Track welders rebuild worn crossings and rail ends by laying bead upon bead of hard-facing wire. By hand this is slow, hot and uneven. They need a portable rail welding robot that two people can carry to the crossing, clamp on and level, and that then runs the passes while the welder watches from a few metres away.

It works outdoors on live sites, in rain, ballast dust and spatter, from a generator or the mains. It grips the crossing itself, and no welding current may return through its earthed housing. Either of two stop buttons must halt motion and arc. The welding source and the 300 mm wire spool stand on the ballast.

We build 40 a year. We are a mid-sized machine builder with turning, milling, sheet-metal and welding shops. Suppliers nearby cast, forge, mould, extrude, print, coat and assemble electronics, and dealers stock standard drive parts.

| Target or limit | Value |
|---|---|
| Powered travel, along x across the track | 1250 x 350 mm |
| Speed, along / across | 50 / 40 mm/s; welding at 5 mm/s |
| Push, along / across | 400 / 200 N |
| Payload at the torch | 5 kg |
| Torch height setting | 90 mm |
| Levelling to canted track | 8° each way |
| Tip height change along one pass | 2 mm at most |
| Wire | 1.6 mm flux-cored, 2 to 8 m/min, 100 N pull |
| Welding current | 250 A |
| Grips | rail heads 70 mm wide, crossings 282 mm over the flanks |
| Main unit packed, without supports and gun | 1750 x 900 x 500 mm |
| Mass | 47 kg: robot and supports 38, pendant 3, wire feeding set 6 |
| Supply | 110 to 240 V AC, 200 W |
| Protection | IP23 |
| Works cost | €9,000; tooling for the whole product €10,000 |

The designer's answer:

**1. What the arm's end does to everything else**

The payload is 5 kg, but a wire drive and torch hang there too. I size for 12 kg (118 N) at the torch with the arm fully out. With the arm's own weight that gives roughly 100 N m about the beam, and this twist governs the beam.

**2. Beside the crossing, not over it**

A gantry over the weld would be stiffer, but its guides would sit in heat and spatter and hide the bead. I put a long housing beside the crossing and reach out with an arm. The torch works about 270 to 620 mm in front of the housing. A 200 mm hand slide on the supports shifts that window over the full 282 mm crossing.

The arm slides back into a 520 mm deep housing, which keeps the packed width down. A fixed arm with a carriage running along it would always stick out.

**3. A closed beam, held at both ends**

The beam is a 6063 extrusion, 208 x 38 mm with 2.6 mm walls, on feet 1296 mm apart. An open channel has almost no torsional stiffness. The closed section has J ≈ 4 x 6970² x 2.6 / 468 ≈ 1.08 million mm⁴.

- Held at one end only, 100 N m at the far end drops the tip by about 3.5 mm: 100,000 x 1273 / (26,000 x 1.08 million) x 780.
- Held at both ends, mid-travel twist drops it 0.9 mm. Sag adds about 0.4 mm.

So the left foot gets the tilt screw, and the right foot a stay that two nuts lock once the tilt is set. A welded box would warp and need rail pads. The beam's extrusion die, for 60 m a year, has yet to be quoted against the tooling budget; both rail seats are milled in one set-up.

**4. Along the track: screw rather than belt or rack**

A 30-tooth belt drive moves 90 mm a turn, so welding at 5 mm/s would mean 3.3 rpm and much more gearing. A rack would lie open to dust. A 16 x 5 ball screw turns at 60 rpm while welding.

- Force: the gearmotor gives 0.6 N m, so 2π x 0.6 x 0.86 / 0.005 ≈ 650 N against 400 N.
- Speed: 700 rpm x 5 mm = 58 mm/s. The screw should whirl only near 950 rpm.
- Guides: two size 15 rails stand 180 mm apart. The front pair of blocks shares 118 x 871 / 180 ≈ 570 N; each block is rated 11.4 kN.

The motor lies beside the screw on a 1:1 belt. In line, its 121 mm would stick out of the end plate and get knocked.

**5. Across the track: the whole arm moves**

The 60 x 15 mm arm carries a stainless miniature rail underneath, running in two blocks 85 mm apart. The front block sees 118 x 736 / 85 ≈ 1.0 kN against 4.61 kN. Bending in the pocketed arm alone is about 70 MPa at a rail screw's hole, well inside the yield of 6061-T6, about 240 MPa.

A 12 x 4 screw and a 0.2 N m gearmotor give 2π x 0.2 x 0.86 / 0.004 ≈ 270 N and 67 mm/s. At 13° tilt, 12 kg and the arm's own 2.6 kg pull 32 N, or 0.02 N m at the screw. Gear friction should hold that, but a stop mustn't leave a hot torch to friction alone. So the Y motor has a spring-applied brake: 0.1 N m on the motor's shaft, or 0.5 N m behind its 5:1 gear. It costs about 110 g and 30 mm of length.

**6. Set by hand what is set once a pass**

Motors for height and tilt would cost money and mass for moves made between passes.

- Tilt: an M8x1 screw pushes the left foot 51 mm above its pivot. I estimate 1.9 kN at most, on a 3.9 kN thrust bearing. The fine thread locks itself.
- Pitch: a friction joint at the head stands the post upright again. Keys in arc slots stop it at 10°.
- Height: a T-key turns an M8 rod in a bronze nut, 1.25 mm a turn over 100 mm.

**7. Supports that grip any width**

Two toothed bars lie across the crossing, each with an inner clamp and an outer jaw. Hardened pins catch in teeth at 10 mm pitch. The windows are 66 mm high round a 36 mm bar, so the vices can rock shut and take up what the teeth leave.

Take 55 kg on one bar alone, 650 mm from the crossing's flank: 351 N m. At a tooth the section is 15 x 32 mm, so 351,000 / 2560 ≈ 137 MPa. 7075-T6 carries that with a factor above 3. Steel bars would add nearly 5 kg.

A sprung pin in a closed groove on each bar stops the robot sliding off, even with the lock knobs loose.

**8. Wire pulled at the torch, current kept there**

Pushing soft cored wire from the ballast risks buckling it, so four geared rolls sit on the gun. The price is over a kilogram of motor at the arm's end. The 2.3 N m motor pulls about 2.3 / 0.0144 = 160 N before gear losses, and 110 rpm gives about 10 m/min.

The brass torch tube carries 250 A. Below the cable lug its smallest section, at the tip thread, is about 104 mm², or 2.4 A/mm². Phenolic laminate forms the feeder body and the torch's bush. The pinion has a plastic rim, and phenolic pads and bushes part the feet from the beam.

**9. Electrics, leads and rain**

The motors peak together at 12.5 A, and I estimate 0.4 A for brake and electronics. A fanless 27 V, 13 A supply just covers that; so narrow a margin needs a test at full peak. Supply, filter and drive board share a closed box with twelve glands. The two-channel stop runs through both buttons and cuts motors and arc without the controller; the Y brake then closes by its spring. The pendant carries the second button on a 5 m lead, so the welder can watch from a few metres away.

Two 5 mm cables reach the carriage through a drag chain of 48 mm radius, 9.6 cable diameters. The gun's leads arch over the roof on a slim steel mast. A strip brush shuts the arm's slot; foam seals the roof and cover.

**10. Making 40 a year**

- Covers, end plates, box and shoes: 5052 sheet, laser-cut and mostly bent. Moulded or cast covers would break the tooling budget.
- Carriage, arm, head and vices: milled from 6061 or 7075 plate and bar.
- Pins, nuts, caps and bushes: turned.
- Beam and bar guides: extruded, sawn and drilled in jigs.
- Bought: rails, ball screws, gearmotors, belts, bearings, feed rolls, levers, handles, sockets, supply and pendant case.

**11. Assembly and service**

1. Screw feet, rails, floor and skirt to the beam.
2. Build the carriage with arm and Y drive aside, and run it onto the rails.
3. Fit the X screw's bearings, then the end plates with motor and stops; close the caps.
4. Lower in the stringers with electrics box, trough and chain.
5. Fit seals, roof, fascia, cover and handles, then the shoes and tilt parts.
6. On site: clamp the bars, slide the robot on until the stop pins drop in, tighten the lock knobs, add head and gun, connect the leads.

For service, six screws and two handles free the rear cover. The wire liner comes out downward with only the contact tip off.

**12. Check against the brief**

- Travel 1250 x 350 mm: met.
- Speed: met, 58 and 67 mm/s.
- Push: met at the drives by calculation, 650 and 270 N; 400 N sideways at the torch with the arm out is to be tested.
- Payload 5 kg: guides and arm carry it by calculation; the grip of the pitch joint and head clamp is to be tested.
- Height setting: met, 100 mm. Levelling 8° each way: **missed** one way. The tilt is centred 3° nose up, so it reaches 13° up but only 7° down. The slots in the feet and the pitch joint must be centred on 2° nose up, for 12° up and 8° down. At 8° down the beam would all but touch the stay nut, and the torch at its highest setting would still strike the crossing's far edge, so the feet must be taller too, and the post longer to reach down again. By how much has to be worked out, so that the torch clears the far edge at 8° down and still reaches it at 8° up.
- Tip height along a pass: to be tested; estimate 1.3 mm with the arm held still.
- Wire speed and pull: met by calculation, about 10 m/min and 160 N.
- Current 250 A: to be tested for heating.
- Grip on 70 and 282 mm: both widths met, as the pins then stand 128 and 340 mm apart and the teeth span 510 mm; the hold on a single 70 mm head is to be tested.
- Packed size: met, about 1570 x 770 x 420 mm with the head off.
- Mass 47 kg: **missed**. I estimate 53.6 kg. Bars, head and gun come off for carrying, but weight must still come out. The 6.6 kg excess, and what taller feet and a longer post add, must be sought in beam, long rails, end plates and shoes, with their stiffness worked out anew. If that falls short, would you accept a heavier set, carried in parts?
- Mains range: met. 200 W: not shown yet. All three motors at rated current would take 7.5 x 27 = 203 W before supply losses, so the drive board holds their joint mean draw to 5.5 A, or 149 W. With 12 W for brake and electronics, and 85% assumed for the supply, the mains give 161 / 0.85 = 189 W. At 80% it would be 201 W, so the supply's efficiency must be confirmed, or the 5.5 A lowered. Fast moves keep their speed, as the wire then stands still and the other two motors take 4.5 x 27 = 122 W. While welding, the wire drive's rated 3 A leave the axes 2.5 x 27 = 68 W; they need 2 W along and at most 8 W across, plus losses.
- No welding return through the housing, stop function and IP23: to be tested.
- Cost: not costed. Bent covers, hand settings and stock drives serve it. Before release the parts must be priced against €9,000, and all tooling, with the dies for beam and bar guides, against €10,000.

Still open is the arm's droop: an estimated 3 to 4 mm from in to out with 12 kg, provided that its screwed-on rail bends as one with it. Height is reset between passes, but a pass that weaves or follows a slanting rail adds part of the droop to the 1.3 mm. The widest such pass has to be worked out, and the arm stiffened if the sum exceeds 2 mm.

A trade-off I accept: the arm's rail has a wiper but no bellows. What I don't accept is a lever on the head's clamp: at 63 mm long it would pass a handle's flare by only 16 mm and, if it pointed at the housing, stop 11 mm from the fascia. Either gap can crush a finger, and ISO 13854 asks for 25 mm. So an M8 socket screw clamps the head, and the head's bracket stops 30 mm from the fascia. The stay nuts must be run back before tilting.

The changes for levelling and weight aren't in the model that follows. Levelling holds up its release. The weight waits for the new sums and your answer.

design.py (build123d, millimetres) builds the pieces and their assembly, and ends with product, the parts list, where each made piece names the folder of its shop programs. Its other words: bodies: what moves as one, the first standing still; joins: how the copies of a body hold; joints: a tree, each at 0 in the pose drawn; stops: copies that meet at the end of a range; loops: pins that close a linkage; couples: gears, screws, belts and cables; springs: their two ends; cables: drawn only; order: each copy with the way it comes from, and how far; show: about six seconds of the product at work; stands: false if it is held, hung or bolted down; mounted: what a wall, door or bench holds; along: threaded on before the wire is fixed; bends: pressed aside as the other moves; yearly: how many are made in a year; spec: the ratings, loads, sizes and flows of such a product; drives: what moves each axis; tools: tool points with their payload; unit: two parts of one bought reducer or screw. Part 1 of 6:

FILE: design.py
"""Portable two-axis rail surfacing robot, 1250 x 350 mm, clamped on a crossing.

x runs across the track toward the torch, y along the track, z up. The robot's X axis lies along y, its Y axis along x.
"""
import functools
import math

from build123d import *


X, Y, Z, NX, NY, NZ = (1, 0, 0), (0, 1, 0), (0, 0, 1), (-1, 0, 0), (0, -1, 0), (0, 0, -1)
SIDES = (-1, 1)  # left end, right end
PITCH = {3: 0.5, 4: 0.7, 5: 0.8, 6: 1, 8: 1.25, 10: 1.5, 12: 1.75}  # ISO metric coarse
CLEAR = {3: 3.4, 4: 4.5, 5: 5.5, 6: 6.6, 8: 9, 10: 11}  # ISO 273 medium
COUNTERBORE = {3: 6.5, 4: 8, 5: 10, 6: 11, 8: 15}
CAP_HEAD = {3: 5.5, 4: 7, 5: 8.5, 6: 10, 8: 13}
BUTTON_HEAD = {3: 5.7, 4: 7.6, 5: 9.5, 6: 10.5}
SINK = 2.24  # ISO 10642 head, in diameters
LEAD_IN, DRILL_POINT = 0.5, 0.3  # the point in diameters
DOWEL_SEAT = {5: 4.97, 6: 5.97}  # reamed H7 for a pressed m6 dowel, ISO 8734

# ---------------------------------------------------------------- supports, in the track's frame
RAIL_TOP, WING_IN, WING_OUT = 168, 180, 462  # the crossing that the vices grip: its top and its two flanks
BAR_Y, BAR_T, BAR_H, BAR_REAR, BAR_TIP = 707.5, 15, 36, -310, 665
BAR_TOP, BAR_MID = RAIL_TOP + BAR_H, RAIL_TOP + BAR_H / 2
BAR_NOSE, BAR_BEVEL, BAR_BEVEL_ANGLE = (10, 6), 5, 30  # the rear end leads the guide on and pushes the stop pin back: length and drop of its taper, depth of its flanks' bevels
BAR_SET = {-1: 0, 1: -40}  # each bar is set on the crossing by itself
TOOTH_FIRST, TOOTH_PITCH, TEETH, NOTCH_W, PAWL_D, PAWL_Z = 140, 10, 52, 6.3, 6, 169
BAR_HOLE_D, BAR_HOLE_LAST, BAR_HOLE_PITCH, BAR_HOLES = 8, 640, 26, 18
SLIDE = (-187, 13)
LOCK_X, PLUNGER_X, GROOVE_W, GROOVE_DEPTH = 40, -30, 9, 4.5  # a sprung pin runs in the closed groove as the rear stop, whatever the lock knob does
GROOVE_X = (PLUNGER_X + SLIDE[0] + 0.5, LOCK_X + SLIDE[1] - BAR_SET[1] - 0.5)
PLUNGER_THREAD, PLUNGER_L, PLUNGER_HEX, PLUNGER_PIN, PLUNGER_TRAVEL, PLUNGER_KNOB, PLUNGER_WASHER = (16, 1.5), 26, (19, 8), 8, 8, (31, 29), (16.5, 24, 2)
VICE_T, WINDOW_W, WINDOW_Z, WINDOW_R = 31, 15.4, (155, 221), 5.2  # the window lets the two vices rock shut by more than a tooth
PAD_D, PAD_H, PAD_Z = 16, 7, 146
JAW_PIN_X, JAW_SCREW_X, JAW_TOP, FINGER_END = 480, 450, 256, 122
JAW_OUTLINE = [(432, 212, 8), (434, JAW_TOP, 3), (466, JAW_TOP, 3), (469, 234, 5.2), (487, 234, 5.2), (494, 247, 2), (525, 227, 2), (512, 204, 12), (503, 176, 20),
               (499, FINGER_END, 5), (WING_OUT + PAD_H, FINGER_END, 3), (WING_OUT + PAD_H, 171, 5.2), (447, 188, 12)]
JAW_RELIEF, JAW_RELIEF_DEPTH = [(428, 232), (439, 213, 8), (452, 193, 12), (468, 181, 8), (530, 181), (530, 260), (428, 260)], 2.5  # both faces are sunk above the finger and a rib
CLAMP_X, CLAMP_TOP, CLAMP_HEEL, CLAMP_PIN_X, CLAMP_SCREW_X = (133, WING_IN - PAD_H), 232, 154, 140, 158
COLLAR_X, COLLAR_L, COLLAR_W, COLLAR_Z = 102, 48, 22, (163, 211)
SHOE_T, SHOE_R, WEB_Y, LIP_Y, SHOE_TOP, LIP_Z, SHOE_X, SHOE_NOSE = 4, 5, 672, 738, 291, 272, (-285, -20), 65
SHOE_PATH = [(LIP_Y, LIP_Z), (LIP_Y, SHOE_TOP), (WEB_Y, SHOE_TOP), (WEB_Y, 165)]
GUIDE_X, GUIDE_Y, GUIDE_Z, GUIDE_WALL, GUIDE_FIN_Z = (-300, SHOE_NOSE), (WEB_Y + SHOE_T, 726), (160.5, 210.5), 7, 225
GUIDE_PLAY, GUIDE_RIB_GAP = 0.4, 2  # the bar runs in two liners, and clears the ribs that keep them apart
LINER_T, LINER_LEG, LINER_FLARE, LINER_FIT = 3, 12, (8, 1.8), 0.2
LINER_W, LINER_Z = BAR_T + GUIDE_PLAY + 2 * LINER_T, (RAIL_TOP - GUIDE_PLAY, BAR_TOP)
GUIDE_SCREWS, GUIDE_SCREW_Z = (-270, -175, -80, 15), (BAR_MID, 218)
LINER_SCREWS, LINER_SCREW_Z = (-215, -130, -45), 197  # their tips stand in the upper liner's leg, 1 off the bar
UNDER_SCREWS = LINER_SCREWS[::2]  # in the lower liner's floor
PIVOT, PIVOT_D, PIVOT_HEAD = (-195, 240), 12, (25, 12)
PIVOT_PLATE_X, PIVOT_PLATE_H, PIVOT_PLATE_T, PIVOT_PLATE_SCREWS = (-257, -178), 26, 8, (-247, -225)
PIN_LOCK, PIN_LOCK_L = (PIVOT_PLATE_X[1] - PIVOT[0], 0, PIVOT_PLATE_T / 2), 10  # a set screw keeps the pin fast in its plate
FOOT_Y, FOOT_T, FOOT_W, FOOT_BOSS, FOOT_SCREWS = 648, 39.5, 84, 18, (31, 14)
FOOT_FLOAT = 4  # two spacers locate the left foot; the right one floats so far each way on its pin, and takes up the bars' spacing
FOOT_PAD_T, FOOT_BUSH, FOOT_BUSH_HOLE, FOOT_ACCESS = 3, (6.2, 8, 4, 13, 1.5), 8.2, 14  # pads and bushes part the earthed housing from the welding return
TILT, TILT_RANGE, TILT_ARM = 3, 10, 51
TILT_Z = PIVOT[1] + TILT_ARM
TRUNNION_D, TILT_THREAD, TILT_ROD_L = 16, (8, 1), 200  # greased
TRUNNION_RISE = TILT_ARM / math.cos(math.radians(TILT_RANGE)) - TILT_ARM  # its closed slot is no longer than this needs, so that it can't roll
SCREW_BLOCK_X, SCREW_BLOCK_Y, SCREW_BLOCK_Z, SCREW_BLOCK_SCREWS = (-54, -34), (635, 733), (256, 305), (688, 722)
WEB_SCREW_Z = 266  # takes the tilt screw's thrust close to its line
TILT_KNOB, TILT_JOURNAL = (42, 22), (12, 12)
TILT_BEARING, TILT_BEARING_WASHER, TILT_BEARING_SEAT = (8, 16, 5), 1.5, 4  # takes the overhang's thrust, 1.9 kN at most
TILT_THREAD_END, TILT_SET_SCREW_Z = 13, 8
STAY_END, STAY_NUT, STAY_SLACK = -15, (24, 8), 10  # the right end has a stay, which two nuts lock on its screw block once the tilt is set; they also level the pass
FOOT_SLOT = TILT_THREAD[0] + 2 * FOOT_FLOAT + 0.4

# ---------------------------------------------------------------- housing, in its own frame: x = 0 is the fascia
HOUSING_PIVOT = (-196, -89)
END_Y, PLATE_T = 746, 4
PLATE_OUTLINE = [(0, 22, 3), (0, 190, 3), (-187, 250, 3), (-346, 250, 3), (-520, 203, 3), (-520, 68, 3), (-378, 46, 6), (-333, -20, 6), (-80, -20, 6)]
BEAM_X, BEAM_Z, BEAM_WALL, BEAM_WEB, BEAM_WEBS = (-266, -58), (-17, 21), 2.6, 2.2, (-88, -152, -240)
BEAM_CHAMFER, SEAT_W, SEAT_Z, SEAT_UNDER = (27, 22), 17, 25, 16
SEAT_SHOULDER = (3, 2.5)  # both seats are milled; the front rail is set against this shoulder, and the rear one from it by the carriage
RIB_W, FLOOR_RIB, SKIRT_RIB, SKIRT_THREAD = 8, 5, 10.5, 6.5  # for the covers' M4 threads
PORTS, PORT_D = [(-68, 6, 140), (-88, 7, 180), (-152, 7, 0), (-259.5, 7, 0)], 10  # x, z and the way its slit faces
X_RAILS, X_RAIL_L, X_RAIL_PITCH, X_RAIL_HOLES = (-72, -252), 1390, 60, 23
X_GUIDE = dict(rail=(15, 15), head=(7.5, 5.3), screw=4, gap=4.3, high=28, wide=34, long=61.4, holes=(26, 26), deep=5)  # size 15 profile rail
Y_GUIDE = dict(rail=(15, 10), head=(6, 4.5), screw=3, gap=4, high=16, wide=32, long=42, holes=(20, 25), deep=4)  # miniature 15 profile rail
X_TRAVEL, X_AT, X_LEAD, X_SCREW = 1250, -10, 5, (-197, 43)
X_SHOULDER, X_FIXED, X_FLOATING = 700, 727, -730
CAP_D, CAP_T, CAP_SCREW, CAP_RECESS = 80, 8, 29, 22.5
BEARING_BLOCK, X_BEARING, Y_BEARING, Y_TAIL_BEARING = (76, 22, 38), (12, 28, 8), (10, 26, 8), (8, 22, 7)
SHIM = 0.2  # chosen to fit, so that the thrust bearings are clamped
BELT_PITCH, BELT_W, PULLEY_L, PULLEY_HUB_L = 3, 9, 20.2, 7.5  # HTD 3M
X_PULLEY, X_CENTRES, X_BELT_LEAN = 30, 136.5, 27
X_MOTOR_AT = (X_SCREW[0] - X_CENTRES * math.sin(math.radians(X_BELT_LEAN)), X_SCREW[1] + X_CENTRES * math.cos(math.radians(X_BELT_LEAN)))
X_MOTOR = dict(d=42, gear=36, can=67, encoder=18, boss=25, circle=32, screw=4, shaft=30)
Y_MOTOR = dict(d=36, gear=27, can=87, encoder=18, boss=22, circle=28, screw=3, shaft=28)  # the brake takes 30 of its can
PILLARS, PILLAR_L, MOTOR_PLATE_T = [(x, z) for x in (-175, -335) for z in (155, 215)], 50, 5
STOP_X, STOP_T, STOP_SCREWS, STOP_L, STOP_NOSE, STOP_SENSOR = -122, 16, (42, 85), 37, (62, 68, 82), 54  # each switch trips between the travel's end and the buffer
BUFFER_D, BUFFER_H, X_BUFFER_Z, SENSOR_L, SENSOR_GAP = 15, 15, 56, 36, 1
SHEET_T, SHEET_R, COVER_Y = 1, 1.5, END_Y - 0.2
POST_W, POST_T, FRONT_POST_Z, REAR_POST_Z, POST_SCREW_END = 35, 20, (22, 182), (98, 196), 22
HANDLE_Y, FRONT_HANDLE_Z, REAR_HANDLE_Z, HANDLE_L, HANDLE_GRIP, HANDLE_FLARE = 720, 163, 172, 125, 32, 50
SKIRT_Y = END_Y - POST_W - 0.5
SEAL_T, SEAL_H, SEAL_Y = 3, 14, END_Y - 2  # roof and cover end in a foam seal on each end plate, and squeeze it by a third
RIDGE, CROWN_Z, COVER_LAP, EAVE_Z, REAR_X = (-187, 246.4), 249.5, 12, 189.5, -519.5
GASKET, GASKET_T = (4.5, 12.5), 3  # under the cover's lap, from its bend; the roof squeezes it by a third
SLOPE = math.atan2(RIDGE[1] - EAVE_Z, -RIDGE[0])
UNDER_ROOF = EAVE_Z - SHEET_T / math.cos(SLOPE)
ROOF_PATH = [(RIDGE[0], 226), RIDGE, (-0.5, EAVE_Z + 0.5 * math.tan(SLOPE))]
FASCIA_PATH = [(-25, UNDER_ROOF + 25 * math.tan(SLOPE)), (0, UNDER_ROOF), (0, 104), (-4, 97)]
COVER_PATH = [(REAR_X, 72), (REAR_X, 202.7), (-346, CROWN_Z), (RIDGE[0], CROWN_Z), (RIDGE[0] + COVER_LAP, CROWN_Z - COVER_LAP * math.tan(SLOPE))]  # laps over the roof, against rain
FLOOR_Z = BEAM_Z[0] - SHEET_T
FLOOR_PATH = [(-241, FLOOR_Z), (-332, FLOOR_Z), (-377.5, 46.5), (REAR_X + SHEET_T, 68.3), (REAR_X + SHEET_T, 95)]
SKIRT_X, SKIRT_Z = -8, (17, 65)
SKIRT_PATH = [(SKIRT_X, SKIRT_Z[1]), (SKIRT_X, SKIRT_Z[0]), (BEAM_X[1] + SHEET_T, SKIRT_Z[0]), (BEAM_X[1] + SHEET_T, 4)]
COVER_SCREWS = (-590, -354, -118, 118, 354, 590)
ROOF_SCREWS = [y + 20 for y in COVER_SCREWS]
FLOOR_SCREW_X, SKIRT_SCREW_Z, REAR_SCREW_Z, ROOF_SCREW_Z, STUD_X = -249, 10, 84, 237, -14
BRISTLES_X, BRISTLES_T, BRISTLES_Z, BRUSH_BACK_X, BRUSH_BACK_H, BRUSH_CORE = -6, 1.6, (66, 128), -10, 7, 3.6
STRINGERS, STRINGER, STRINGER_WALL, INSERT_L, HEAD_ACCESS = (-197, -280), 20, 2, 20, 9
STRINGER_Z = CROWN_Z - SHEET_T - STRINGER / 2
CATCH_Y, CATCH_W, CATCH_T, CATCH_X, CATCH_STUD = (-600, -300, 0, 300, 600), 40, 1.5, (-246, -217, -202), (-236, 10)
CATCH_EDGE = (STRINGERS[0] - STRINGER / 2, STRINGER_Z - STRINGER / 2 - 0.2)  # the toe slides under this edge, along the roof's slope
CATCH_PATH = [*[(x, CROWN_Z - SHEET_T) for x in CATCH_X[:2]], *[(x, CATCH_EDGE[1] - (x - CATCH_EDGE[0]) * math.tan(SLOPE)) for x in CATCH_X[1:]]]
UNDER_STRINGER = STRINGER_Z - STRINGER / 2
BOX_SPACER, BOX_HANGERS = 15, (-91, 501)  # supply and board have a closed box of their own, with a gland for every lead
BOX_X, BOX_Y, BOX_Z, BOX_T, BOX_FLANGE = (-294, -122), (-70, 480), (177, UNDER_STRINGER - BOX_SPACER), 1.5, (14, 28)
BOX_GAP, BOX_RELIEF = 0.2, 1  # its corners are filled with polyurethane sealant
BOX_GASKET_T, LID_STANDOFF_L, LID_SCREW_OUT, LID_SCREW_ROWS, LID_END_SCREWS = 5, 5, 8.5, 8, 74  # the lid stops on the standoffs, with the foam at 3.5
LOOM_Z, GLAND_FIRST, GLAND_PITCH, GLAND_HOLE, CHAIN_GLANDS = 194, -276, 22.5, 12.2, (0, 23)
BOARD_AT, SUPPLY_AT, FILTER_AT, EARTH_AT = (-176, 84), (-179, 305), (-161, 422), (-212, 405)
SUPPLY, SUPPLY_HOLES, FILTER, FILTER_HOLES = (86, 140, 32), (60, 110), (46, 64, 30), 60
BOARD, BOARD_HOLES, BOARD_T, STANDOFF_L = (100, 200), (90, 190), 1.6, 10
BOARD_PLUGS = {**{name: (-BOARD[0] / 2, y) for name, y in (("supply", 76), ("X motor", 42), ("stop", 20.5), ("right pendant", -4.5), ("gun", -32.5), ("inverter", -50), ("carriage", -72.5))},
               **{name: (x, -BOARD[1] / 2) for name, x in (("left pendant", -22), ("left limit", 2), ("probe", 31))}, "right limit": (31, BOARD[1] / 2)}
SOCKET_AT, SOCKET_HOLES, SOCKET_D, PROBE_AT, SMALL_SOCKET_D = (-297, 27), 48, 28, (-122, 4), 20
SOCKET_KEY = 9  # from a round socket's axis to the flat that keeps it from turning
REAR_SOCKETS, REAR_SOCKET_Y, FLOOR_EARTH_Y = (-481, -443, -405), 728, 680  # inverter, gun, mains: beyond all that moves
STOP_BUTTON_AT, STOP_HOLE = (-375, 175), 22.3
CLIPS = [(-1, -68, 62), (-1, -120, 123), (-1, -255, 123), (-1, -188, 215), (1, -138, 188)]  # side, x, z
CLIP_D, CLIP_T = {"sensor": 8, "lead": 6, "loom": 16, "left loom": 10}, 1.6
LEAD_CLIPS = [(-1, SOCKET_AT[0], 120), (1, -354, 120), *[(1, x + 5, 150) for x in REAR_SOCKETS]]  # side, and x and z of the lead: pendants, then the rear sockets
LOOM_CLIP, MAINS_CLIP_X, SPINE_CLIP_X = (-310, 198.5), -195, -290
BLANKS = [(-33, 61), (-73, 48), (-74, 85), (-168, 92), (-200, 100)]  # screws that close the right end plate's spare holes
CABLE_HOLE = (-103, -720, 14)  # x, y, diameter
CHAIN_X, CHAIN_Z, CHAIN_R, CHAIN_W, CHAIN_H, CHAIN_LINKS, CHAIN_LINK = -334, 140, 48, 20, 13, 44, 18  # it runs above the carriage, and bends its two 5 mm cables at 9.6 d
CHAIN_FIXED_Y, CHAIN_MOVING_Y, CHAIN_BRACKET_L, CHAIN_BRACKET_T, CHAIN_WALL, CHAIN_HOLES = -45, -37, 32, 5, 2, (0, 16)  # the holes from the last hinge
TROUGH_X, TROUGH_Y, TROUGH_Z, TROUGH_LIP = (-347.5, CHAIN_X + CHAIN_W / 2 + CHAIN_BRACKET_T), (-700, 35), CHAIN_Z - CHAIN_H / 2, 8
TROUGH_TABS, TROUGH_TAB, TROUGH_STEP, TROUGH_WINDOW, TROUGH_WINDOWS = (-670, -430, -190), 40, (-15, 160), (90, 150, 212), (-372, 108, 6)
TROUGH_PATH = [(TROUGH_X[0], TROUGH_Z + TROUGH_LIP), (TROUGH_X[0], TROUGH_Z), (TROUGH_X[1], TROUGH_Z), (TROUGH_X[1], UNDER_STRINGER), (STRINGERS[1] + 8, UNDER_STRINGER)]

# ---------------------------------------------------------------- carriage and arm, in the housing's frame
CARRIAGE_X, CARRIAGE_W, CARRIAGE_T, X_BLOCK_Y = (-302, -11), 128, 10, 32
CARRIAGE_Z = SEAT_Z + X_GUIDE["high"]
DECK = CARRIAGE_Z + CARRIAGE_T
X_NUT = dict(screw=16, body=28, long=50, flange=48, thick=10, flats=40, circle=38, bolt=5)
Y_NUT = dict(screw=12, body=24, long=40, flange=40, thick=10, flats=30, circle=32, bolt=4)
X_HOUSING_Y, X_HOUSING_WING, X_HOUSING_SCREWS, NUT_WINDOW = (-20, 10), (73, 12), (31, 8), (50, 64)
Y_BLOCKS, Y_RAIL_X, Y_RAIL_PITCH, Y_RAIL_HOLES = (-32, -117), (-393, 125), 40, 13  # at full reach the rail stands 15 out of the rear block, and 10 at the buffer
WIPER_T, WIPER_GAP = 1, 0.1  # the front block's steel wiper takes the spatter off the rail
Y_RANGE, Y_LEAD, Y_SCREW_Z, Y_CENTRES, Y_PULLEY = (-110, 240), 4, 112, 42, 24
ARM_X, ARM_W, ARM_T, ARM_POCKET_X, ARM_POCKET = (-395, 200), 60, 15, (-312, 132), (17, 17, 11)  # pockets: width, middle, depth
ARM_Z = DECK + Y_GUIDE["high"]
ARM_TOP = ARM_Z + ARM_T
PORTAL_X, PORTAL_W, PORTAL_GAP, PORTAL_TOP, PORTAL_SCREW, Y_PLATE_SCREWS = (-59, -39), 96, 68, 133, (-47, 41), (19, 103, 126)
SPINE_Y, SPINE_END, SPINE_SCREWS, SPINE_WINDOWS = (-46, -38), -496, (-105, -150, -277), (-135, -182)
UNDER_TROUGH = Y_SCREW_Z + Y_NUT["flats"] / 2  # spine and nut housing end level with the nut's flat, and pass under the chain trough
END_BLOCK_T, END_BLOCK_Z, END_BLOCK_SCREWS, Y_BUFFER_Y = 14, (97, 128), (103, 121), 28
TAIL_BUFFER_H = 20  # the rear buffer stops the arm before the ball nut's screws reach the end block
Y_HOUSING_X, Y_HOUSING_W, Y_HOUSING_TOP, Y_HOUSING_SCREWS = (-349, -319), 66, UNDER_TROUGH, (8, 23)
Y_SENSORS = (-77, -461)
SCRAPER_Y, SCRAPER_W, SCRAPER_X, SCRAPER_Z, SCRAPER_SCREW = 46, 26, (-30, -1), (67, 95), (-21, 7)
JUNCTION_AT, JUNCTION, JUNCTION_HOLES = (-420, 112), (60, 16, 26), 48
CHAIN_POST_T, CHAIN_POST_R, CHAIN_POST_Z, CHAIN_POST_SCREW_X = 3, 4, (96, 150, 242), -371
CHAIN_POST_X = CHAIN_X - CHAIN_W / 2 - CHAIN_BRACKET_T - CHAIN_POST_T
CHAIN_POST_PATH = [(-385, SPINE_Y[0]), (CHAIN_POST_X, SPINE_Y[0]), (CHAIN_POST_X, -13)]

# ---------------------------------------------------------------- head, from its pitch pivot
HEAD_AT, BRACKET_X, BRACKET_W, BRACKET_Z, FORK_X = (242, 78), (140, 259), 72, (55, 100), 209
HEAD_SCREW_X, HEAD_CLAMP, GUIDE_RELIEF = 184, (32, 58, 12), (32, 0.5)  # the relief makes the fork grip far from the pivot
PITCH_PLATE, PITCH_RECESS, PITCH_BORE = (42, 6), (32, 0.5), 8.4  # each cheek is gripped between the guide and a plate that is keyed to it
PITCH_PINS, PITCH_PIN, PITCH_PIN_HOLE, PITCH_SLOT_W = [(-9, -9), (-9, 9)], (5, 26), (5.05, 7.5), 5.6  # the keys run in arc slots, whose ends are the stops
PITCH_BEARING, DISC_SPRING, DISC_SPRING_H = (8, 21, 4), (8.2, 16, 0.9), 1  # each spring is pressed from 1.25 to this height, 1 kN
POST, POST_Z, POST_CHANNEL, POST_WALL_Z, POST_PLAY = 20, (-71, 128), (15, 17.5), 114, 0.1
Z_RANGE, Z_NUT_Z, Z_NUT_D, Z_NUT_PIN, Z_ROD = (-75, 25), 8, 14.8, 10, (-23, 157)  # screw and nut
Z_COLLAR_Z = Z_NUT_Z - Z_RANGE[0] + Z_NUT_D / 2
Z_COLLAR_D, Z_THREADS, Z_PIN_Z = 14, (115, 17), 102  # the rod is threaded at both ends, and pinned to its collar
Z_JOURNAL, KEY_BUSH, KEY_L, KEY_TOP = 10, (20, 14), 80, 178
GUIDE_BLOCK_X, GUIDE_BLOCK_W, GUIDE_BLOCK_Z, GUIDE_COVER_T, GUIDE_COVER_SCREWS = -20, 44, (-25, 40), 5, (16, -17, 32)
HOLDER_Z, HOLDER_D, HOLDER_X, HOLDER_BORE, HOLDER_KNOB = -88, 40, (-49, 119), 16, (44, 25)
TORCH_X, TORCH_CLAMP_L, TORCH_SPIGOT_L, DRAW_ROD_L = 137, 45, 40, 170
TORCH_SLIT, TORCH_SCREW_X, TORCH_SCREW_SEAT, TORCH_SCREW_THREAD = 2, 38, 9, 11.5  # a split clamp grips the bush all round
SERRATIONS, SERRATION_R, SERRATION_ANGLE, SERRATION_CREST, SERRATION_RECESS = 72, 16.2, 60, 0.5, 1  # face teeth set the gun's lean in steps of 5 degrees
SERRATION_SLOPE = math.tan(math.pi / (2 * SERRATIONS)) / math.tan(math.radians(SERRATION_ANGLE / 2))  # the roots fall so steeply from the middle of the pitch plane

# ---------------------------------------------------------------- gun, from where the torch crosses the holder
GUN_SWING = 18
TORCH_D, TORCH_Z, TORCH_THREAD, TIP_L, BUSH_D, BUSH_Z = 20, (-96, 31), (16, 1.5), 14, 26, (-26, 28)
TORCH_COLLAR_D, LUG_T = 28, 4  # the lug is clamped brass to brass, between the torch's collar and the feeder's flange
TORCH_FLATS, TORCH_FLATS_Z = 17, (-42, -30)  # a spanner draws that joint up with 25 N m, against a second one on the flange's ear
FLANGE_D, FLANGE_EAR, FLANGE_SCREWS = 26, 13, [(-3, -27), (-3, 44.5)]
FEEDER_X, FEEDER_Y, FEEDER_Z, FEEDER_FLOOR, ARM_FLOOR = (-38, 15), (-80, 50), (43, 178), -15, -26.8
FEEDER_ROOM_Y, FEEDER_ROOM_Z, ARM_ROOM_Y, ARM_ROOM_Z = (-66, 39), (60, 160), (6, 12.5), (47, 164)
WINDOW_T, WINDOW_SCREWS = 2, [(y, z) for y in (-73, 44) for z in (51, 170)]
ROLLS_Z, ROLL_Y, ROLL_D, WIRE_D, GEAR_TEETH, GEAR_W = (78, 134), 15, 29.4, 1.6, 30, 8  # module 1
ROLL_GROOVE, PINION_HUB = 0.7, 16  # the wire holds the rolls 0.26 off their gears' centres; the pinion's plastic rim insulates the motor
PINION_Z = sum(ROLLS_Z) / 2
PINION_Y = -ROLL_Y - math.sqrt(GEAR_TEETH ** 2 - (ROLLS_Z[1] - PINION_Z) ** 2)
ARM_PIVOT, ARM_BACK, SPRING_AT, SPRING = (20, -23), 33, (-19.5, 19), dict(wire=1.4, outer=8, active_coils=9, free_length=28, fitted_length=22)
AXLE_D, AXLE_L, AXLE_THREAD, AXLE_HEAD = 8, {"roll": 20, "arm": 12}, (6, 11), (13, 5.5)  # ISO 7379
AXLE_INSERT = (12, 1.5, 11)  # thread, pitch, length; each is glued in flush, so that an axle's shoulder is drawn up on steel, with 7 N m
PRESSURE_THREAD, PRESSURE_KNOB, PRESSURE_STUD = (14, 1.5), (18, 24), (36, 57)
FEED_MOTOR_SCREWS = [(PINION_Y + 24 * math.cos(math.radians(a)), PINION_Z + 24 * math.sin(math.radians(a))) for a in (100, 180, 260)]
FEED_CAN_X, FEED_CAN_OFF, FEED_CAN_LEAN, FEED_CAN_D, FEED_CAN = -70, 28, 12, 56, (40, 134, 148)
INLET_D, INLET_TOP, INLET_NOSE, INLET_THREAD, LUG_SWING, WIRE_GUIDE_D = 18, 256, 146, (12, 1.5), 225, 7
INLET_BORES, WIRE_HOLE, WIRE_CONE = (9.5, 3), 2.5, 7  # each entry leads the wire's end in by a cone
CONDUIT_D, CONDUIT_SCREW_Z = 9, INLET_TOP - 12  # a set screw holds the wire conduit in the inlet tube
GRIP_X, GRIP_D, GRIP_WALL, GRIP_Z, GRIP_R, GRIP_END, GRIP_SCREWS = -25, 22, 3, (52, 425), 60, 72, (74, 158)
GRIP_Y = FEEDER_Y[0] - GRIP_D / 2
SOCKET_BAR, SOCKET_Z, MAST_DEPTH, MAST_KNOB_Z = 16, (60, 345), 70, 318
MAST_Y = GRIP_Y - GRIP_D / 2 - SOCKET_BAR / 2
MAST_D, MAST_TOP, MAST_R, HOOK_R, HOOK_DEPTH = 7, 690, 8, 20, 22

# ---------------------------------------------------------------- pendant and lead ends, behind the housing
PENDANT_AT, LOOP, LOOP_D, LOOP_WALL, LOOP_R, LOOP_RISE, LOOP_SCREW = (-900, 790), (222, 270), 16, 3, 40, 130, 55
CASE, CASE_Z, CASE_WALL, CASE_SCREW, LID_SCREWS = (200, 180), (45, 108, 128), 3, (45, 80), (182, 162)
GUARD_T, DISPLAY_Y, DISPLAY, KEY_PITCH = 3, 48, (122, 44), 24
TAIL_SLOT, TAIL_Y = (24, 8), -68  # under the keypad; it passes the tail's 7-way JST XH plug, 19.8 x 5.7
PENDANT_BOARD, PENDANT_BOARD_HOLES, PENDANT_BOARD_Y, PENDANT_BOSS = (100, 60), (90, 50), -15, 8
PENDANT_PLUGS = {"lead": (28, 24), "stop": (8, 24), "display": (-30, 17), "keypad": (0, -23)}
WELDING_PLUG_AT, WELDING_PLUG, COUPLING_AT, COUPLING = (-900, 250), (30, 90), (-880, 380), (20, 60)


# ================================================================ features
def place(point, axis=Z, x_dir=None):
    """A place whose z axis points along axis."""
    return Location(Plane(origin=point, z_dir=axis, x_dir=x_dir))


def across(y):
    """The sketch plane of x and z, at y; it extrudes toward -y."""
    return Plane.XZ.offset(-y)


def outline(plane, points):
    """A sketch through corners (u, v) or (u, v, radius)."""
    with BuildSketch(plane) as sketch:
        Polygon(*[p[:2] for p in points], align=None)
        for p in points:
            if len(p) > 2:
                fillet(sketch.vertices().sort_by_distance((*p[:2], 0))[0], p[2])
    return sketch.sketch


def prism(plane, points, depth, mode=Mode.ADD):
    extrude(outline(plane, points), depth, dir=plane.z_dir, mode=mode)


def corners(u, v, radius=0):
    return [(a, b, radius) if radius else (a, b) for a, b in ((u[0], v[0]), (u[1], v[0]), (u[1], v[1]), (u[0], v[1]))]


def about(size, middle=0):
    return (middle - size / 2, middle + size / 2)


def grid(u, v):
    return [(a, b) for a in about(u) for b in about(v)]


def block(x, y, z, mode=Mode.ADD):
    with Locations((min(x), min(y), min(z))):
        Box(abs(x[1] - x[0]), abs(y[1] - y[0]), abs(z[1] - z[0]), align=(Align.MIN,) * 3, mode=mode)


def turn(profile, points=((0, 0, 0),), axis=Z, mode=Mode.ADD):
    """Revolves corners (radius, height) about axis, at each point."""
    body = Solid.revolve(Face(Wire.make_polygon([(r, 0, z) for r, z in profile])), 360, Axis.Z)
    add([body.moved(place(p, axis)) for p in points], mode=mode)


def rod(d, z0, z1, points=((0, 0, 0),), axis=Z, mode=Mode.ADD, bore=0):
    turn([(bore / 2, z0), (d / 2, z0), (d / 2, z1), (bore / 2, z1)], points, axis, mode)


def hexagon(flats, z0, z1, mode=Mode.ADD):
    prism(Plane.XY.offset(z0), [(flats / math.sqrt(3) * math.cos(k * math.pi / 3), flats / math.sqrt(3) * math.sin(k * math.pi / 3)) for k in range(6)], z1 - z0, mode)


def drill(points, axis, d, depth):
    rod(d, 0, depth, points, axis, Mode.SUBTRACT)


def blind(points, axis, d, depth):
    turn([(0, 0), (d / 2, 0), (d / 2, depth), (0, depth + DRILL_POINT * d)], points, axis, Mode.SUBTRACT)


def seat(points, axis, d, depth):
    """A reamed or bored hole with a lead-in."""
    turn([(0, 0), (d / 2 + LEAD_IN, 0), (d / 2, LEAD_IN), (d / 2, depth), (0, depth)], points, axis, Mode.SUBTRACT)


def tap(points, axis, size, depth, fine=None):
    """A blind thread; the core hole goes three pitches further."""
    pitch = fine or PITCH[size]
    core, end = (size - pitch) / 2, depth + 3 * pitch
    turn([(0, 0), (size / 2, 0), (size / 2, depth), (core, depth), (core, end), (0, end)], points, axis, Mode.SUBTRACT)


def counterbore(points, axis, size, head, depth):
    turn([(0, 0), (COUNTERBORE[size] / 2, 0), (COUNTERBORE[size] / 2, head), (CLEAR[size] / 2, head), (CLEAR[size] / 2, depth), (0, depth)], points, axis, Mode.SUBTRACT)


def countersink(points, axis, size, depth):
    top, hole = SINK * size / 2, CLEAR[size] / 2
    turn([(0, 0), (top, 0), (hole, top - hole), (hole, depth), (0, depth)], points, axis, Mode.SUBTRACT)


def keyed_hole(plane, depth):
    """For a round socket, with its flat on the plane's +x side."""
    with BuildSketch(plane) as hole:
        Circle(SMALL_SOCKET_D / 2 + 0.25)
        with Locations((SOCKET_KEY + 0.2, 0)):
            Rectangle(SMALL_SOCKET_D, SMALL_SOCKET_D, align=(Align.MIN, Align.CENTER), mode=Mode.SUBTRACT)
    extrude(hole.sketch, depth, dir=plane.z_dir, mode=Mode.SUBTRACT)


def fold(plane, path, thickness, radius, length):
    """Bent sheet along path; the metal lies to the right of it."""
    ways = [(Vector(*b) - Vector(*a)).normalized() for a, b in zip(path, path[1:])]
    rights = [Vector(w.Y, -w.X) for w in ways]
    near, far = [path[0]], [tuple(Vector(*path[0]) + rights[0] * thickness)[:2]]
    for p, a, b, wa, wb in zip(path[1:], rights, rights[1:], ways, ways[1:]):
        outer = wa.cross(wb).Z < 0
        near.append((*p, radius + thickness * outer))
        far.append((*tuple(Vector(*p) + (a + b) * (thickness / (1 + a.dot(b))))[:2], radius + thickness * (not outer)))
    prism(plane, [*near, path[-1], tuple(Vector(*path[-1]) + rights[-1] * thickness)[:2], *far[::-1]], length)


def bent_tube(plane, points, radius, d, wall=0):
    """Sweeps a tube or rod along corners in a plane."""
    with BuildLine(plane) as path:
        FilletPolyline(*points, radius=radius)
    wire = Wire(path.edges())
    with BuildSketch(Plane(wire @ 0, z_dir=wire % 0)) as section:
        Circle(d / 2)
        if wall:
            Circle(d / 2 - wall, mode=Mode.SUBTRACT)
    sweep(section.sketch, wire)


# ================================================================ hole patterns that two pieces share
def rail_holes(middle, pitch, count):
    return [middle + pitch * (k - (count - 1) / 2) for k in range(count)]


def bolt_circle(circle):
    return grid(circle / math.sqrt(2), circle / math.sqrt(2))


def clip_reach(kind):
    """From a clip's screw to its lead."""
    return CLIP_D[kind] / 2 + 8.5


def clip_height(kind):
    return CLIP_D[kind] / 2 + 2.3


def wider(span, by):
    return span[0] - by, span[1] + by


X_RAIL_SCREWS = [(x, y) for x in X_RAILS for y in rail_holes(0, X_RAIL_PITCH, X_RAIL_HOLES)]
Y_RAIL_SCREWS = rail_holes(sum(Y_RAIL_X) / 2, Y_RAIL_PITCH, Y_RAIL_HOLES)
X_BLOCKS = [(x, s * X_BLOCK_Y) for x in X_RAILS for s in SIDES]
X_BLOCK_SCREWS = [(x + a, y + b) for x, y in X_BLOCKS for a, b in grid(*X_GUIDE["holes"])]
Y_BLOCK_SCREWS = [(x + a, b) for x in Y_BLOCKS for a, b in grid(*Y_GUIDE["holes"])]
WING_SCREWS = [(X_SCREW[0] + a, sum(X_HOUSING_Y) / 2 + b) for a, b in grid(2 * X_HOUSING_SCREWS[0], 2 * X_HOUSING_SCREWS[1])]
ARM_SCREWS = [(sum(Y_HOUSING_X) / 2 + a, b) for a, b in grid(2 * Y_HOUSING_SCREWS[0], 2 * Y_HOUSING_SCREWS[1])]
DECK_SCREWS = [(PORTAL_SCREW[0], s * PORTAL_SCREW[1]) for s in SIDES]
SPINE_FEET = [(x, sum(SPINE_Y) / 2) for x in SPINE_SCREWS]
SCRAPER_FEET = [(SCRAPER_SCREW[0], s * SCRAPER_Y + k * SCRAPER_SCREW[1]) for s in SIDES for k in SIDES]
Y_PLATE_HOLES = [(s * Y_PLATE_SCREWS[0], z) for s in SIDES for z in Y_PLATE_SCREWS[1:]]
GUIDE_COVER_HOLES = [(s * GUIDE_COVER_SCREWS[0], z) for s in SIDES for z in GUIDE_COVER_SCREWS[1:]]
FRONT_POST_X, REAR_POST_X = -SHEET_T - POST_T / 2, REAR_X + SHEET_T + POST_T / 2
FRONT_POST_SCREWS, REAR_POST_SCREWS = (FRONT_POST_Z[0] + POST_SCREW_END, FRONT_HANDLE_Z - POST_SCREW_END), (REAR_POST_Z[0] + POST_SCREW_END / 2, REAR_HANDLE_Z - POST_SCREW_END)
POST_SCREWS = [(FRONT_POST_X, z) for z in FRONT_POST_SCREWS] + [(REAR_POST_X, z) for z in REAR_POST_SCREWS]
CAP_SCREWS = [(X_SCREW[0] + s * CAP_SCREW, X_SCREW[1]) for s in SIDES]
SOCKET_SCREWS = [(SOCKET_AT[0] + a, SOCKET_AT[1] + b) for a, b in grid(SOCKET_HOLES, SOCKET_HOLES)]
HANGERS, STRINGER_HOLES = [(x, y) for x in STRINGERS for y in BOX_HANGERS], (*TROUGH_TABS, *BOX_HANGERS)
BOARD_SCREWS = [(BOARD_AT[0] + a, BOARD_AT[1] + b) for a, b in grid(*BOARD_HOLES)]
SUPPLY_SCREWS = [(SUPPLY_AT[0] + a, SUPPLY_AT[1] + b) for a, b in grid(*SUPPLY_HOLES)]
FILTER_STUDS = [(x, FILTER_AT[1]) for x in about(FILTER_HOLES, FILTER_AT[0])]
BOX_FLOOR, LID_Z, LID_X, LID_Y = BOX_Z[0] + BOX_T, BOX_Z[1] - BOX_T + LID_STANDOFF_L, wider(BOX_X, BOX_FLANGE[0]), wider(BOX_Y, BOX_FLANGE[0])
BOX_LID_SCREWS = [*[(x, y) for x in wider(BOX_X, LID_SCREW_OUT) for y in rail_holes(sum(BOX_Y) / 2, (BOX_Y[1] - BOX_Y[0] + 2 * LID_SCREW_OUT) / (LID_SCREW_ROWS - 1), LID_SCREW_ROWS)],
                  *[(x, y) for x in about(LID_END_SCREWS, sum(BOX_X) / 2) for y in wider(BOX_Y, LID_SCREW_OUT)]]
RIGHT_GLANDS = {name: GLAND_FIRST + k * GLAND_PITCH for k, name in enumerate(("inverter", "gun", "right pendant", "stop", "X motor", "mains", "right limit"))}
LEFT_GLANDS = [BOARD_AT[0] + BOARD_PLUGS[name][0] for name in ("left pendant", "left limit", "probe")]
GLANDS = {Y: [(x, BOX_Y[1], LOOM_Z) for x in RIGHT_GLANDS.values()], NY: [(x, BOX_Y[0], LOOM_Z) for x in LEFT_GLANDS], NX: [(BOX_X[0], y, LOOM_Z) for y in CHAIN_GLANDS]}  # by the way that they face
LEAD_STUDS = [(s, x - clip_reach("lead"), z) for s, x, z in LEAD_CLIPS]
LOOM_SCREWS = [(x, LOOM_CLIP[1] + clip_reach(kind)) for x, kind in ((LOOM_CLIP[0], "loom"), (MAINS_CLIP_X, "lead"))]
SPINE_CLIP = (SPINE_CLIP_X, SPINE_Y[0], JUNCTION_AT[1] - clip_reach("sensor"))
ROOF_OUT = Vector(math.sin(SLOPE), 0, math.cos(SLOPE))
STUDS = [Vector(STUD_X, y, EAVE_Z - STUD_X * math.tan(SLOPE)) for y in COVER_SCREWS]
FACET = Vector(FLOOR_PATH[3][0] - FLOOR_PATH[2][0], 0, FLOOR_PATH[3][1] - FLOOR_PATH[2][1])
FACET_OUT = Vector(-FACET.Z, 0, FACET.X).normalized()
*FACET_SOCKETS, FLOOR_EARTH = [Vector(FLOOR_PATH[2][0], y, FLOOR_PATH[2][1]) + FACET * ((x - FLOOR_PATH[2][0]) / FACET.X) for x, y in (*[(x, REAR_SOCKET_Y) for x in REAR_SOCKETS], (REAR_SOCKETS[2], FLOOR_EARTH_Y))]
FIXED_END_SCREWS = [(TROUGH_X[1] + SHEET_T, CHAIN_FIXED_Y + y, CHAIN_Z) for y in CHAIN_HOLES]
MOVING_END_SCREWS = [(CHAIN_POST_X, CHAIN_MOVING_Y + y, CHAIN_Z + 2 * CHAIN_R) for y in CHAIN_HOLES]
CHAIN_POST_SCREWS = [(CHAIN_POST_SCREW_X, SPINE_Y[0] - CHAIN_POST_T, z) for z in END_BLOCK_SCREWS]
CATCH_STUDS = [(CATCH_STUD[0], y + k * CATCH_STUD[1]) for y in CATCH_Y for k in SIDES]
ROLL_SEATS, ARM_SEATS = [(FEEDER_FLOOR, -ROLL_Y, z) for z in ROLLS_Z], [(ARM_FLOOR, ARM_PIVOT[0], z + ARM_PIVOT[1]) for z in ROLLS_Z]
FOOT_H, FOOT_HOLES = BEAM_Z[0] - FOOT_PAD_T - HOUSING_PIVOT[1], grid(2 * FOOT_SCREWS[0], 2 * FOOT_SCREWS[1])
BEAM_FOOT_SCREWS = [(HOUSING_PIVOT[0] + a, s * FOOT_Y + b) for s in SIDES for a, b in FOOT_HOLES]


# ================================================================ supports
def make_clamp_bar():
    (long, drop), half, run = BAR_NOSE, BAR_T / 2, BAR_BEVEL / math.tan(math.radians(BAR_BEVEL_ANGLE))
    with BuildPart() as bar:
        prism(across(half), [(BAR_REAR, RAIL_TOP + drop), (BAR_REAR + long, RAIL_TOP), (BAR_TIP, RAIL_TOP), (BAR_TIP, BAR_TOP), (BAR_REAR + long, BAR_TOP), (BAR_REAR, BAR_TOP - drop)], BAR_T)
        for s in SIDES:
            prism(Plane.XY.offset(RAIL_TOP), [(BAR_REAR, s * (half - BAR_BEVEL)), (BAR_REAR + run, s * half), (BAR_REAR, s * half)], BAR_H, Mode.SUBTRACT)
            with BuildSketch(across(s * half)):
                with Locations((sum(GROOVE_X) / 2, BAR_MID)):
                    SlotCenterToCenter(GROOVE_X[1] - GROOVE_X[0], GROOVE_W)
            extrude(amount=s * GROOVE_DEPTH, mode=Mode.SUBTRACT)
        with BuildSketch(across(half)):
            with Locations(*[(TOOTH_FIRST + k * TOOTH_PITCH, PAWL_Z - PAWL_D / 2) for k in range(TEETH)]):
                RectangleRounded(NOTCH_W, 2 * PAWL_D, PAWL_D / 2)
        extrude(amount=BAR_T, mode=Mode.SUBTRACT)
        drill([(BAR_HOLE_LAST - k * BAR_HOLE_PITCH, -half, BAR_MID) for k in range(BAR_HOLES)], Y, BAR_HOLE_D, BAR_T)
    return bar.part


def vice_features(pin_x, screw_x, top, pad_x, pad_way):
    prism(Plane.YZ, corners(about(WINDOW_W), WINDOW_Z, WINDOW_R), BAR_TIP, Mode.SUBTRACT)
    drill([(pin_x, -VICE_T / 2, PAWL_Z)], Y, DOWEL_SEAT[PAWL_D], VICE_T)
    drill([(screw_x, 0, top)], NZ, 8, top - BAR_TOP)
    tap([(pad_x, 0, PAD_Z)], pad_way, 6, 12)


def make_outer_jaw():
    with BuildPart() as jaw:
        prism(across(VICE_T / 2), JAW_OUTLINE, VICE_T)
        for y in (VICE_T / 2, JAW_RELIEF_DEPTH - VICE_T / 2):
            prism(across(y), JAW_RELIEF, JAW_RELIEF_DEPTH, Mode.SUBTRACT)
        vice_features(JAW_PIN_X, JAW_SCREW_X, JAW_TOP, WING_OUT + PAD_H, X)
        drill([(JAW_SCREW_X, 0, JAW_TOP)], NZ, CLEAR[8], 18)
    return jaw.part


def make_inner_clamp():
    with BuildPart() as clamp:
        rear, front = CLAMP_X
        prism(across(VICE_T / 2), [(rear, CLAMP_TOP, 4), (front, CLAMP_TOP, 4), (front, FINGER_END, 3), (front - 20, FINGER_END, 4), (rear, CLAMP_HEEL, 8)], VICE_T)
        vice_features(CLAMP_PIN_X, CLAMP_SCREW_X, CLAMP_TOP, front, NX)
    return clamp.part


def make_stop_collar():
    with BuildPart() as collar:
        block(about(COLLAR_L), (BAR_T / 2 - COLLAR_W, BAR_T / 2), COLLAR_Z)
        block(about(COLLAR_L), about(BAR_T), (RAIL_TOP, BAR_TOP + 0.2), Mode.SUBTRACT)
        drill([(0, 0, COLLAR_Z[1])], NZ, 6, COLLAR_Z[1] - BAR_TOP)
    return collar.part


def shoe(side):
    with BuildPart() as part:
        fold(Plane.YZ.offset(SHOE_X[0]), SHOE_PATH[::-1], SHOE_T, SHOE_R, SHOE_NOSE - SHOE_X[0])
        prism(across(LIP_Y), [(SHOE_X[1], SHOE_TOP), (SHOE_X[1], LIP_Z - 4, 3), (SHOE_NOSE - 10, 248), (SHOE_NOSE, 238), (SHOE_NOSE, SHOE_TOP)], LIP_Y - WEB_Y, Mode.SUBTRACT)
        drill([(x, WEB_Y, z) for x in GUIDE_SCREWS for z in GUIDE_SCREW_Z], Y, CLEAR[6], SHOE_T)
        drill([(PLUNGER_X, WEB_Y, BAR_MID)], Y, PLUNGER_THREAD[0] + 1, SHOE_T)
        drill([(PIVOT[0], WEB_Y, PIVOT[1])], Y, PIVOT_D, SHOE_T)
        drill([(x, WEB_Y, PIVOT[1]) for x in PIVOT_PLATE_SCREWS], Y, 4, SHOE_T)
        drill([(sum(SCREW_BLOCK_X) / 2, y, SHOE_TOP) for y in SCREW_BLOCK_SCREWS], NZ, CLEAR[8], SHOE_T)
        drill([(sum(SCREW_BLOCK_X) / 2, WEB_Y, WEB_SCREW_Z)], Y, CLEAR[8], SHOE_T)
        if side < 0:
            mirror(about=Plane.XZ, mode=Mode.REPLACE)
    return part.part


def make_left_shoe():
    return shoe(-1)


def make_right_shoe():
    return shoe(1)


TUNNEL_Y, RIBS_Y = about(LINER_W + LINER_FIT, BAR_Y), about(BAR_T + 2 * GUIDE_RIB_GAP, BAR_Y)

def bar_guide(side):
    (inner, outer), (low, high), wall = GUIDE_Y, GUIDE_Z, GUIDE_Y[0] + GUIDE_WALL
    inside, ribs = (LINER_Z[0] - LINER_T, LINER_Z[1] + LINER_T), (LINER_Z[0] + LINER_LEG + LINER_FIT, LINER_Z[1] - LINER_LEG - LINER_FIT)
    with BuildPart() as guide:
        plane, length = Plane.YZ.offset(GUIDE_X[0]), GUIDE_X[1] - GUIDE_X[0]
        prism(plane, [(inner, low, 1), (outer, low, 1), (outer, high, 1), (wall, high, 1), (wall, GUIDE_FIN_Z, 1), (inner, GUIDE_FIN_Z, 1)], length)
        prism(plane, corners(RIBS_Y, inside), length, Mode.SUBTRACT)
        for room in zip(inside, ribs):
            prism(plane, corners(TUNNEL_Y, sorted(room)), length, Mode.SUBTRACT)
        prism(plane, corners((wall, TUNNEL_Y[0] - 3), inside, 2), length, Mode.SUBTRACT)
        drill([(x, inner, z) for x in GUIDE_SCREWS for z in GUIDE_SCREW_Z], Y, 6, GUIDE_WALL)
        drill([(x, outer, LINER_SCREW_Z) for x in LINER_SCREWS], NY, 5, outer - TUNNEL_Y[1])
        drill([(x, BAR_Y, low) for x in UNDER_SCREWS], Z, 4, inside[0] - low)
        drill([(LOCK_X, outer, BAR_MID)], NY, 8, outer - RIBS_Y[1])
        drill([(PLUNGER_X, inner, BAR_MID)], Y, PLUNGER_THREAD[0], RIBS_Y[0] - inner)
        if side < 0:
            mirror(about=Plane.XZ, mode=Mode.REPLACE)
    return guide.part


def make_left_bar_guide():
    return bar_guide(-1)


def make_right_bar_guide():
    return bar_guide(1)


def make_guide_liner():
    (rear, front), (long, flare), half = GUIDE_X, LINER_FLARE, (BAR_T + GUIDE_PLAY) / 2
    flank = [(rear, half), (front - long, half), (front, half + flare)]
    with BuildPart() as liner:
        block(GUIDE_X, about(LINER_W), (-LINER_LEG, LINER_T))
        prism(Plane.XY.offset(-LINER_LEG), [*[(x, -y) for x, y in flank], *flank[::-1]], LINER_LEG, Mode.SUBTRACT)
        drill([(x, -LINER_W / 2, LINER_SCREW_Z - BAR_TOP) for x in LINER_SCREWS], Y, CLEAR[5], LINER_W)
        drill([(x, 0, 0) for x in UNDER_SCREWS], Z, CLEAR[4], LINER_T)
    return liner.part


def make_pivot_plate():
    with BuildPart() as plate:
        prism(Plane.XY, corners([x - PIVOT[0] for x in PIVOT_PLATE_X], about(PIVOT_PLATE_H), 3), PIVOT_PLATE_T)
        seat([(0, 0, PIVOT_PLATE_T)], NZ, PIVOT_D, PIVOT_PLATE_T)
        countersink([(x - PIVOT[0], 0, PIVOT_PLATE_T) for x in PIVOT_PLATE_SCREWS], NZ, 4, PIVOT_PLATE_T)
        drill([PIN_LOCK], NX, 4, PIN_LOCK[0])
    return plate.part


PIN_L = WEB_Y + SHOE_T + PIVOT_PLATE_T - (FOOT_Y - FOOT_T / 2 - FOOT_FLOAT) + 0.3


def make_tilt_pin():
    (head, high), r = PIVOT_HEAD, (PIVOT_D - 0.05) / 2
    with BuildPart() as pin:
        turn([(0, -PIN_L), (r - LEAD_IN, -PIN_L), (r, LEAD_IN - PIN_L), (r, 0), (head / 2, 0), (head / 2, high - 1.5), (head / 2 - 1.5, high), (0, high)])
        tap([(0, 0, -PIN_L)], Z, 6, 13)
    return pin.part


def make_tilt_foot():
    with BuildPart() as foot:
        prism(across(FOOT_T / 2), [(-FOOT_W / 2, FOOT_H), (FOOT_W / 2, FOOT_H), (FOOT_W / 2, TILT_ARM - 4, 10), (FOOT_BOSS - 4, -FOOT_BOSS, 12), (4 - FOOT_BOSS, -FOOT_BOSS, 12), (-FOOT_W / 2, TILT_ARM - 4, 10)], FOOT_T)
        with BuildSketch(across(FOOT_T / 2)):
            with PolarLocations(TILT_ARM + TRUNNION_RISE / 2, 1, 90 - TILT):
                SlotCenterToCenter(TRUNNION_RISE, TRUNNION_D + 0.1)
        extrude(amount=FOOT_T, mode=Mode.SUBTRACT)
        block(about(FOOT_W), about(FOOT_SLOT), (TILT_ARM - 17, FOOT_H), Mode.SUBTRACT)
        seat([(0, FOOT_T / 2, 0)], NY, PIVOT_D, FOOT_T)
        tap([(a, b, FOOT_H) for a, b in FOOT_HOLES], NZ, 6, 15)
    return foot.part


def make_foot_pad():
    with BuildPart() as pad:
        prism(Plane.XY, corners(about(FOOT_W), about(FOOT_T + 2 * FOOT_PAD_T), 3), FOOT_PAD_T)
        drill([(a, b, 0) for a, b in FOOT_HOLES], Z, FOOT_BUSH_HOLE, FOOT_PAD_T)
    return pad.part


def make_screw_block():
    (y0, y1), (z0, z1), thick = SCREW_BLOCK_Y, SCREW_BLOCK_Z, SCREW_BLOCK_X[1] - SCREW_BLOCK_X[0]
    with BuildPart() as part:
        prism(Plane.YZ.offset(-thick / 2), [(y0, z0, 4), (WEB_Y, z0), (WEB_Y, SHOE_TOP, 5.2), (y1, SHOE_TOP), (y1, z1, 2), (y0, z1, 4)], thick)
        seat([(-thick / 2, FOOT_Y, TILT_Z)], X, *TILT_JOURNAL)  # faces the front on the left shoe
        seat([(thick / 2, FOOT_Y, TILT_Z)], NX, TILT_BEARING[1] + 0.1, TILT_BEARING_SEAT)
        drill([(-thick / 2, FOOT_Y, TILT_Z)], X, CLEAR[8], thick)
        drill([(0, y, z1) for y in SCREW_BLOCK_SCREWS], NZ, 8, z1 - SHOE_TOP)
        tap([(0, WEB_Y, WEB_SCREW_Z)], NY, 8, 14)
    return part.part


TILT_SPIGOT, TILT_KNOB_X, TILT_BEARING_X = TILT_JOURNAL[1] - 0.5, SCREW_BLOCK_X[1] + 0.1, SCREW_BLOCK_X[0] + TILT_BEARING_SEAT


def make_tilt_knob():
    (d, high), (size, pitch), r = TILT_KNOB, TILT_THREAD, (TILT_JOURNAL[0] - 0.06) / 2
    with BuildPart() as knob:
        turn([(0, -TILT_SPIGOT), (r - 0.3, -TILT_SPIGOT), (r, 0.3 - TILT_SPIGOT), (r, 0), (d / 2 - 1.5, 0), (d / 2, 1.5), (d / 2, high - 1.5), (d / 2 - 1.5, high), (0, high)])
        rod(size - pitch, -TILT_SPIGOT, high, mode=Mode.SUBTRACT)
        rod(size, -TILT_SPIGOT, TILT_THREAD_END + 1, mode=Mode.SUBTRACT)
        drill([(d / 2, 0, TILT_SET_SCREW_Z)], NX, 5, d / 2)
    return knob.part


def make_trunnion_nut():
    r, half = TRUNNION_D / 2, FOOT_T / 2 - 1
    with BuildPart() as nut:
        turn([(0, -half), (r - 1, -half), (r, 1 - half), (r, half - 1), (r - 1, half), (0, half)])
        drill([(r, 0, 0)], NX, TILT_THREAD[0], TRUNNION_D)
    return nut.part


def make_stay_nut():
    (d, high), bore = STAY_NUT, TILT_THREAD[0] / 2
    with BuildPart() as nut:
        turn([(bore, 0), (d / 2 - 0.5, 0), (d / 2, 0.5), (d / 2, high - 0.5), (d / 2 - 0.5, high), (bore, high)])
    return nut.part


# ================================================================ housing
SHOULDER_X = X_RAILS[0] + X_GUIDE["rail"][0] / 2


def make_beam():
    (rear, front), (low, high), w = BEAM_X, BEAM_Z, BEAM_WALL
    slant = math.atan2(BEAM_CHAMFER[1], BEAM_CHAMFER[0])
    with BuildPart() as beam:
        with BuildSketch(across(END_Y)):
            Polygon((rear, low), (front - BEAM_CHAMFER[0], low), (front, low + BEAM_CHAMFER[1]), (front, high), (rear, high), align=None)
            Polygon((rear + w, low + w), (front - BEAM_CHAMFER[0] - w * math.tan(slant / 2), low + w), (front - w, low + BEAM_CHAMFER[1] + w * math.tan(math.pi / 4 - slant / 2)),
                    (front - w, high - w), (rear + w, high - w), align=None, mode=Mode.SUBTRACT)
            with Locations(*[(x, (low + high) / 2) for x in BEAM_WEBS]):
                Rectangle(BEAM_WEB, high - low)
            with Locations(*[(x, (high + SEAT_Z) / 2) for x in X_RAILS]):
                Rectangle(SEAT_W, SEAT_Z - high)
            with Locations((SHOULDER_X, high)):
                Rectangle(SEAT_SHOULDER[0], SEAT_Z + SEAT_SHOULDER[1] - high, align=Align.MIN)
            with Locations(*[(x, (high + SEAT_UNDER) / 2) for x in X_RAILS]):
                Rectangle(10, high - SEAT_UNDER)
            with Locations(((rear + PORTS[-1][0]) / 2, PORTS[-1][1])):
                Rectangle(PORTS[-1][0] - rear, PORT_D)
            with Locations((FLOOR_SCREW_X, low + FLOOR_RIB / 2)):
                Rectangle(RIB_W, FLOOR_RIB)
            Polygon((front - SKIRT_RIB, low + BEAM_CHAMFER[1] - SKIRT_RIB * math.tan(slant)), (front, low + BEAM_CHAMFER[1]), (front, high), (front - SKIRT_RIB, high), align=None)  # the skirt's rib fills the corner
            for x, z, facing in PORTS:
                with Locations(Location((x, z), facing)):
                    Circle(PORT_D / 2)
                    Circle(2.5, mode=Mode.SUBTRACT)
                    with Locations((PORT_D / 4, 0)):
                        Rectangle(PORT_D / 2, 3, mode=Mode.SUBTRACT)
        extrude(amount=2 * END_Y)
        for s in SIDES:
            drill([(x, s * END_Y, z) for x, z, _ in PORTS], (0, -s, 0), 6, 18)
        drill([(x, y, SEAT_Z) for x, y in X_RAIL_SCREWS], NZ, 4, SEAT_Z - SEAT_UNDER)
        drill([(x, y, high) for x, y in BEAM_FOOT_SCREWS], NZ, FOOT_ACCESS, w)
        drill([(x, y, low) for x, y in BEAM_FOOT_SCREWS], Z, FOOT_BUSH_HOLE, w)
        drill([(*CABLE_HOLE[:2], high)], NZ, CABLE_HOLE[2], w)
        drill([(FLOOR_SCREW_X, y, low) for y in COVER_SCREWS], Z, 4, FLOOR_RIB)
        tap([(front, y, SKIRT_SCREW_Z) for y in COVER_SCREWS], NX, 4, SKIRT_THREAD)
    return beam.part
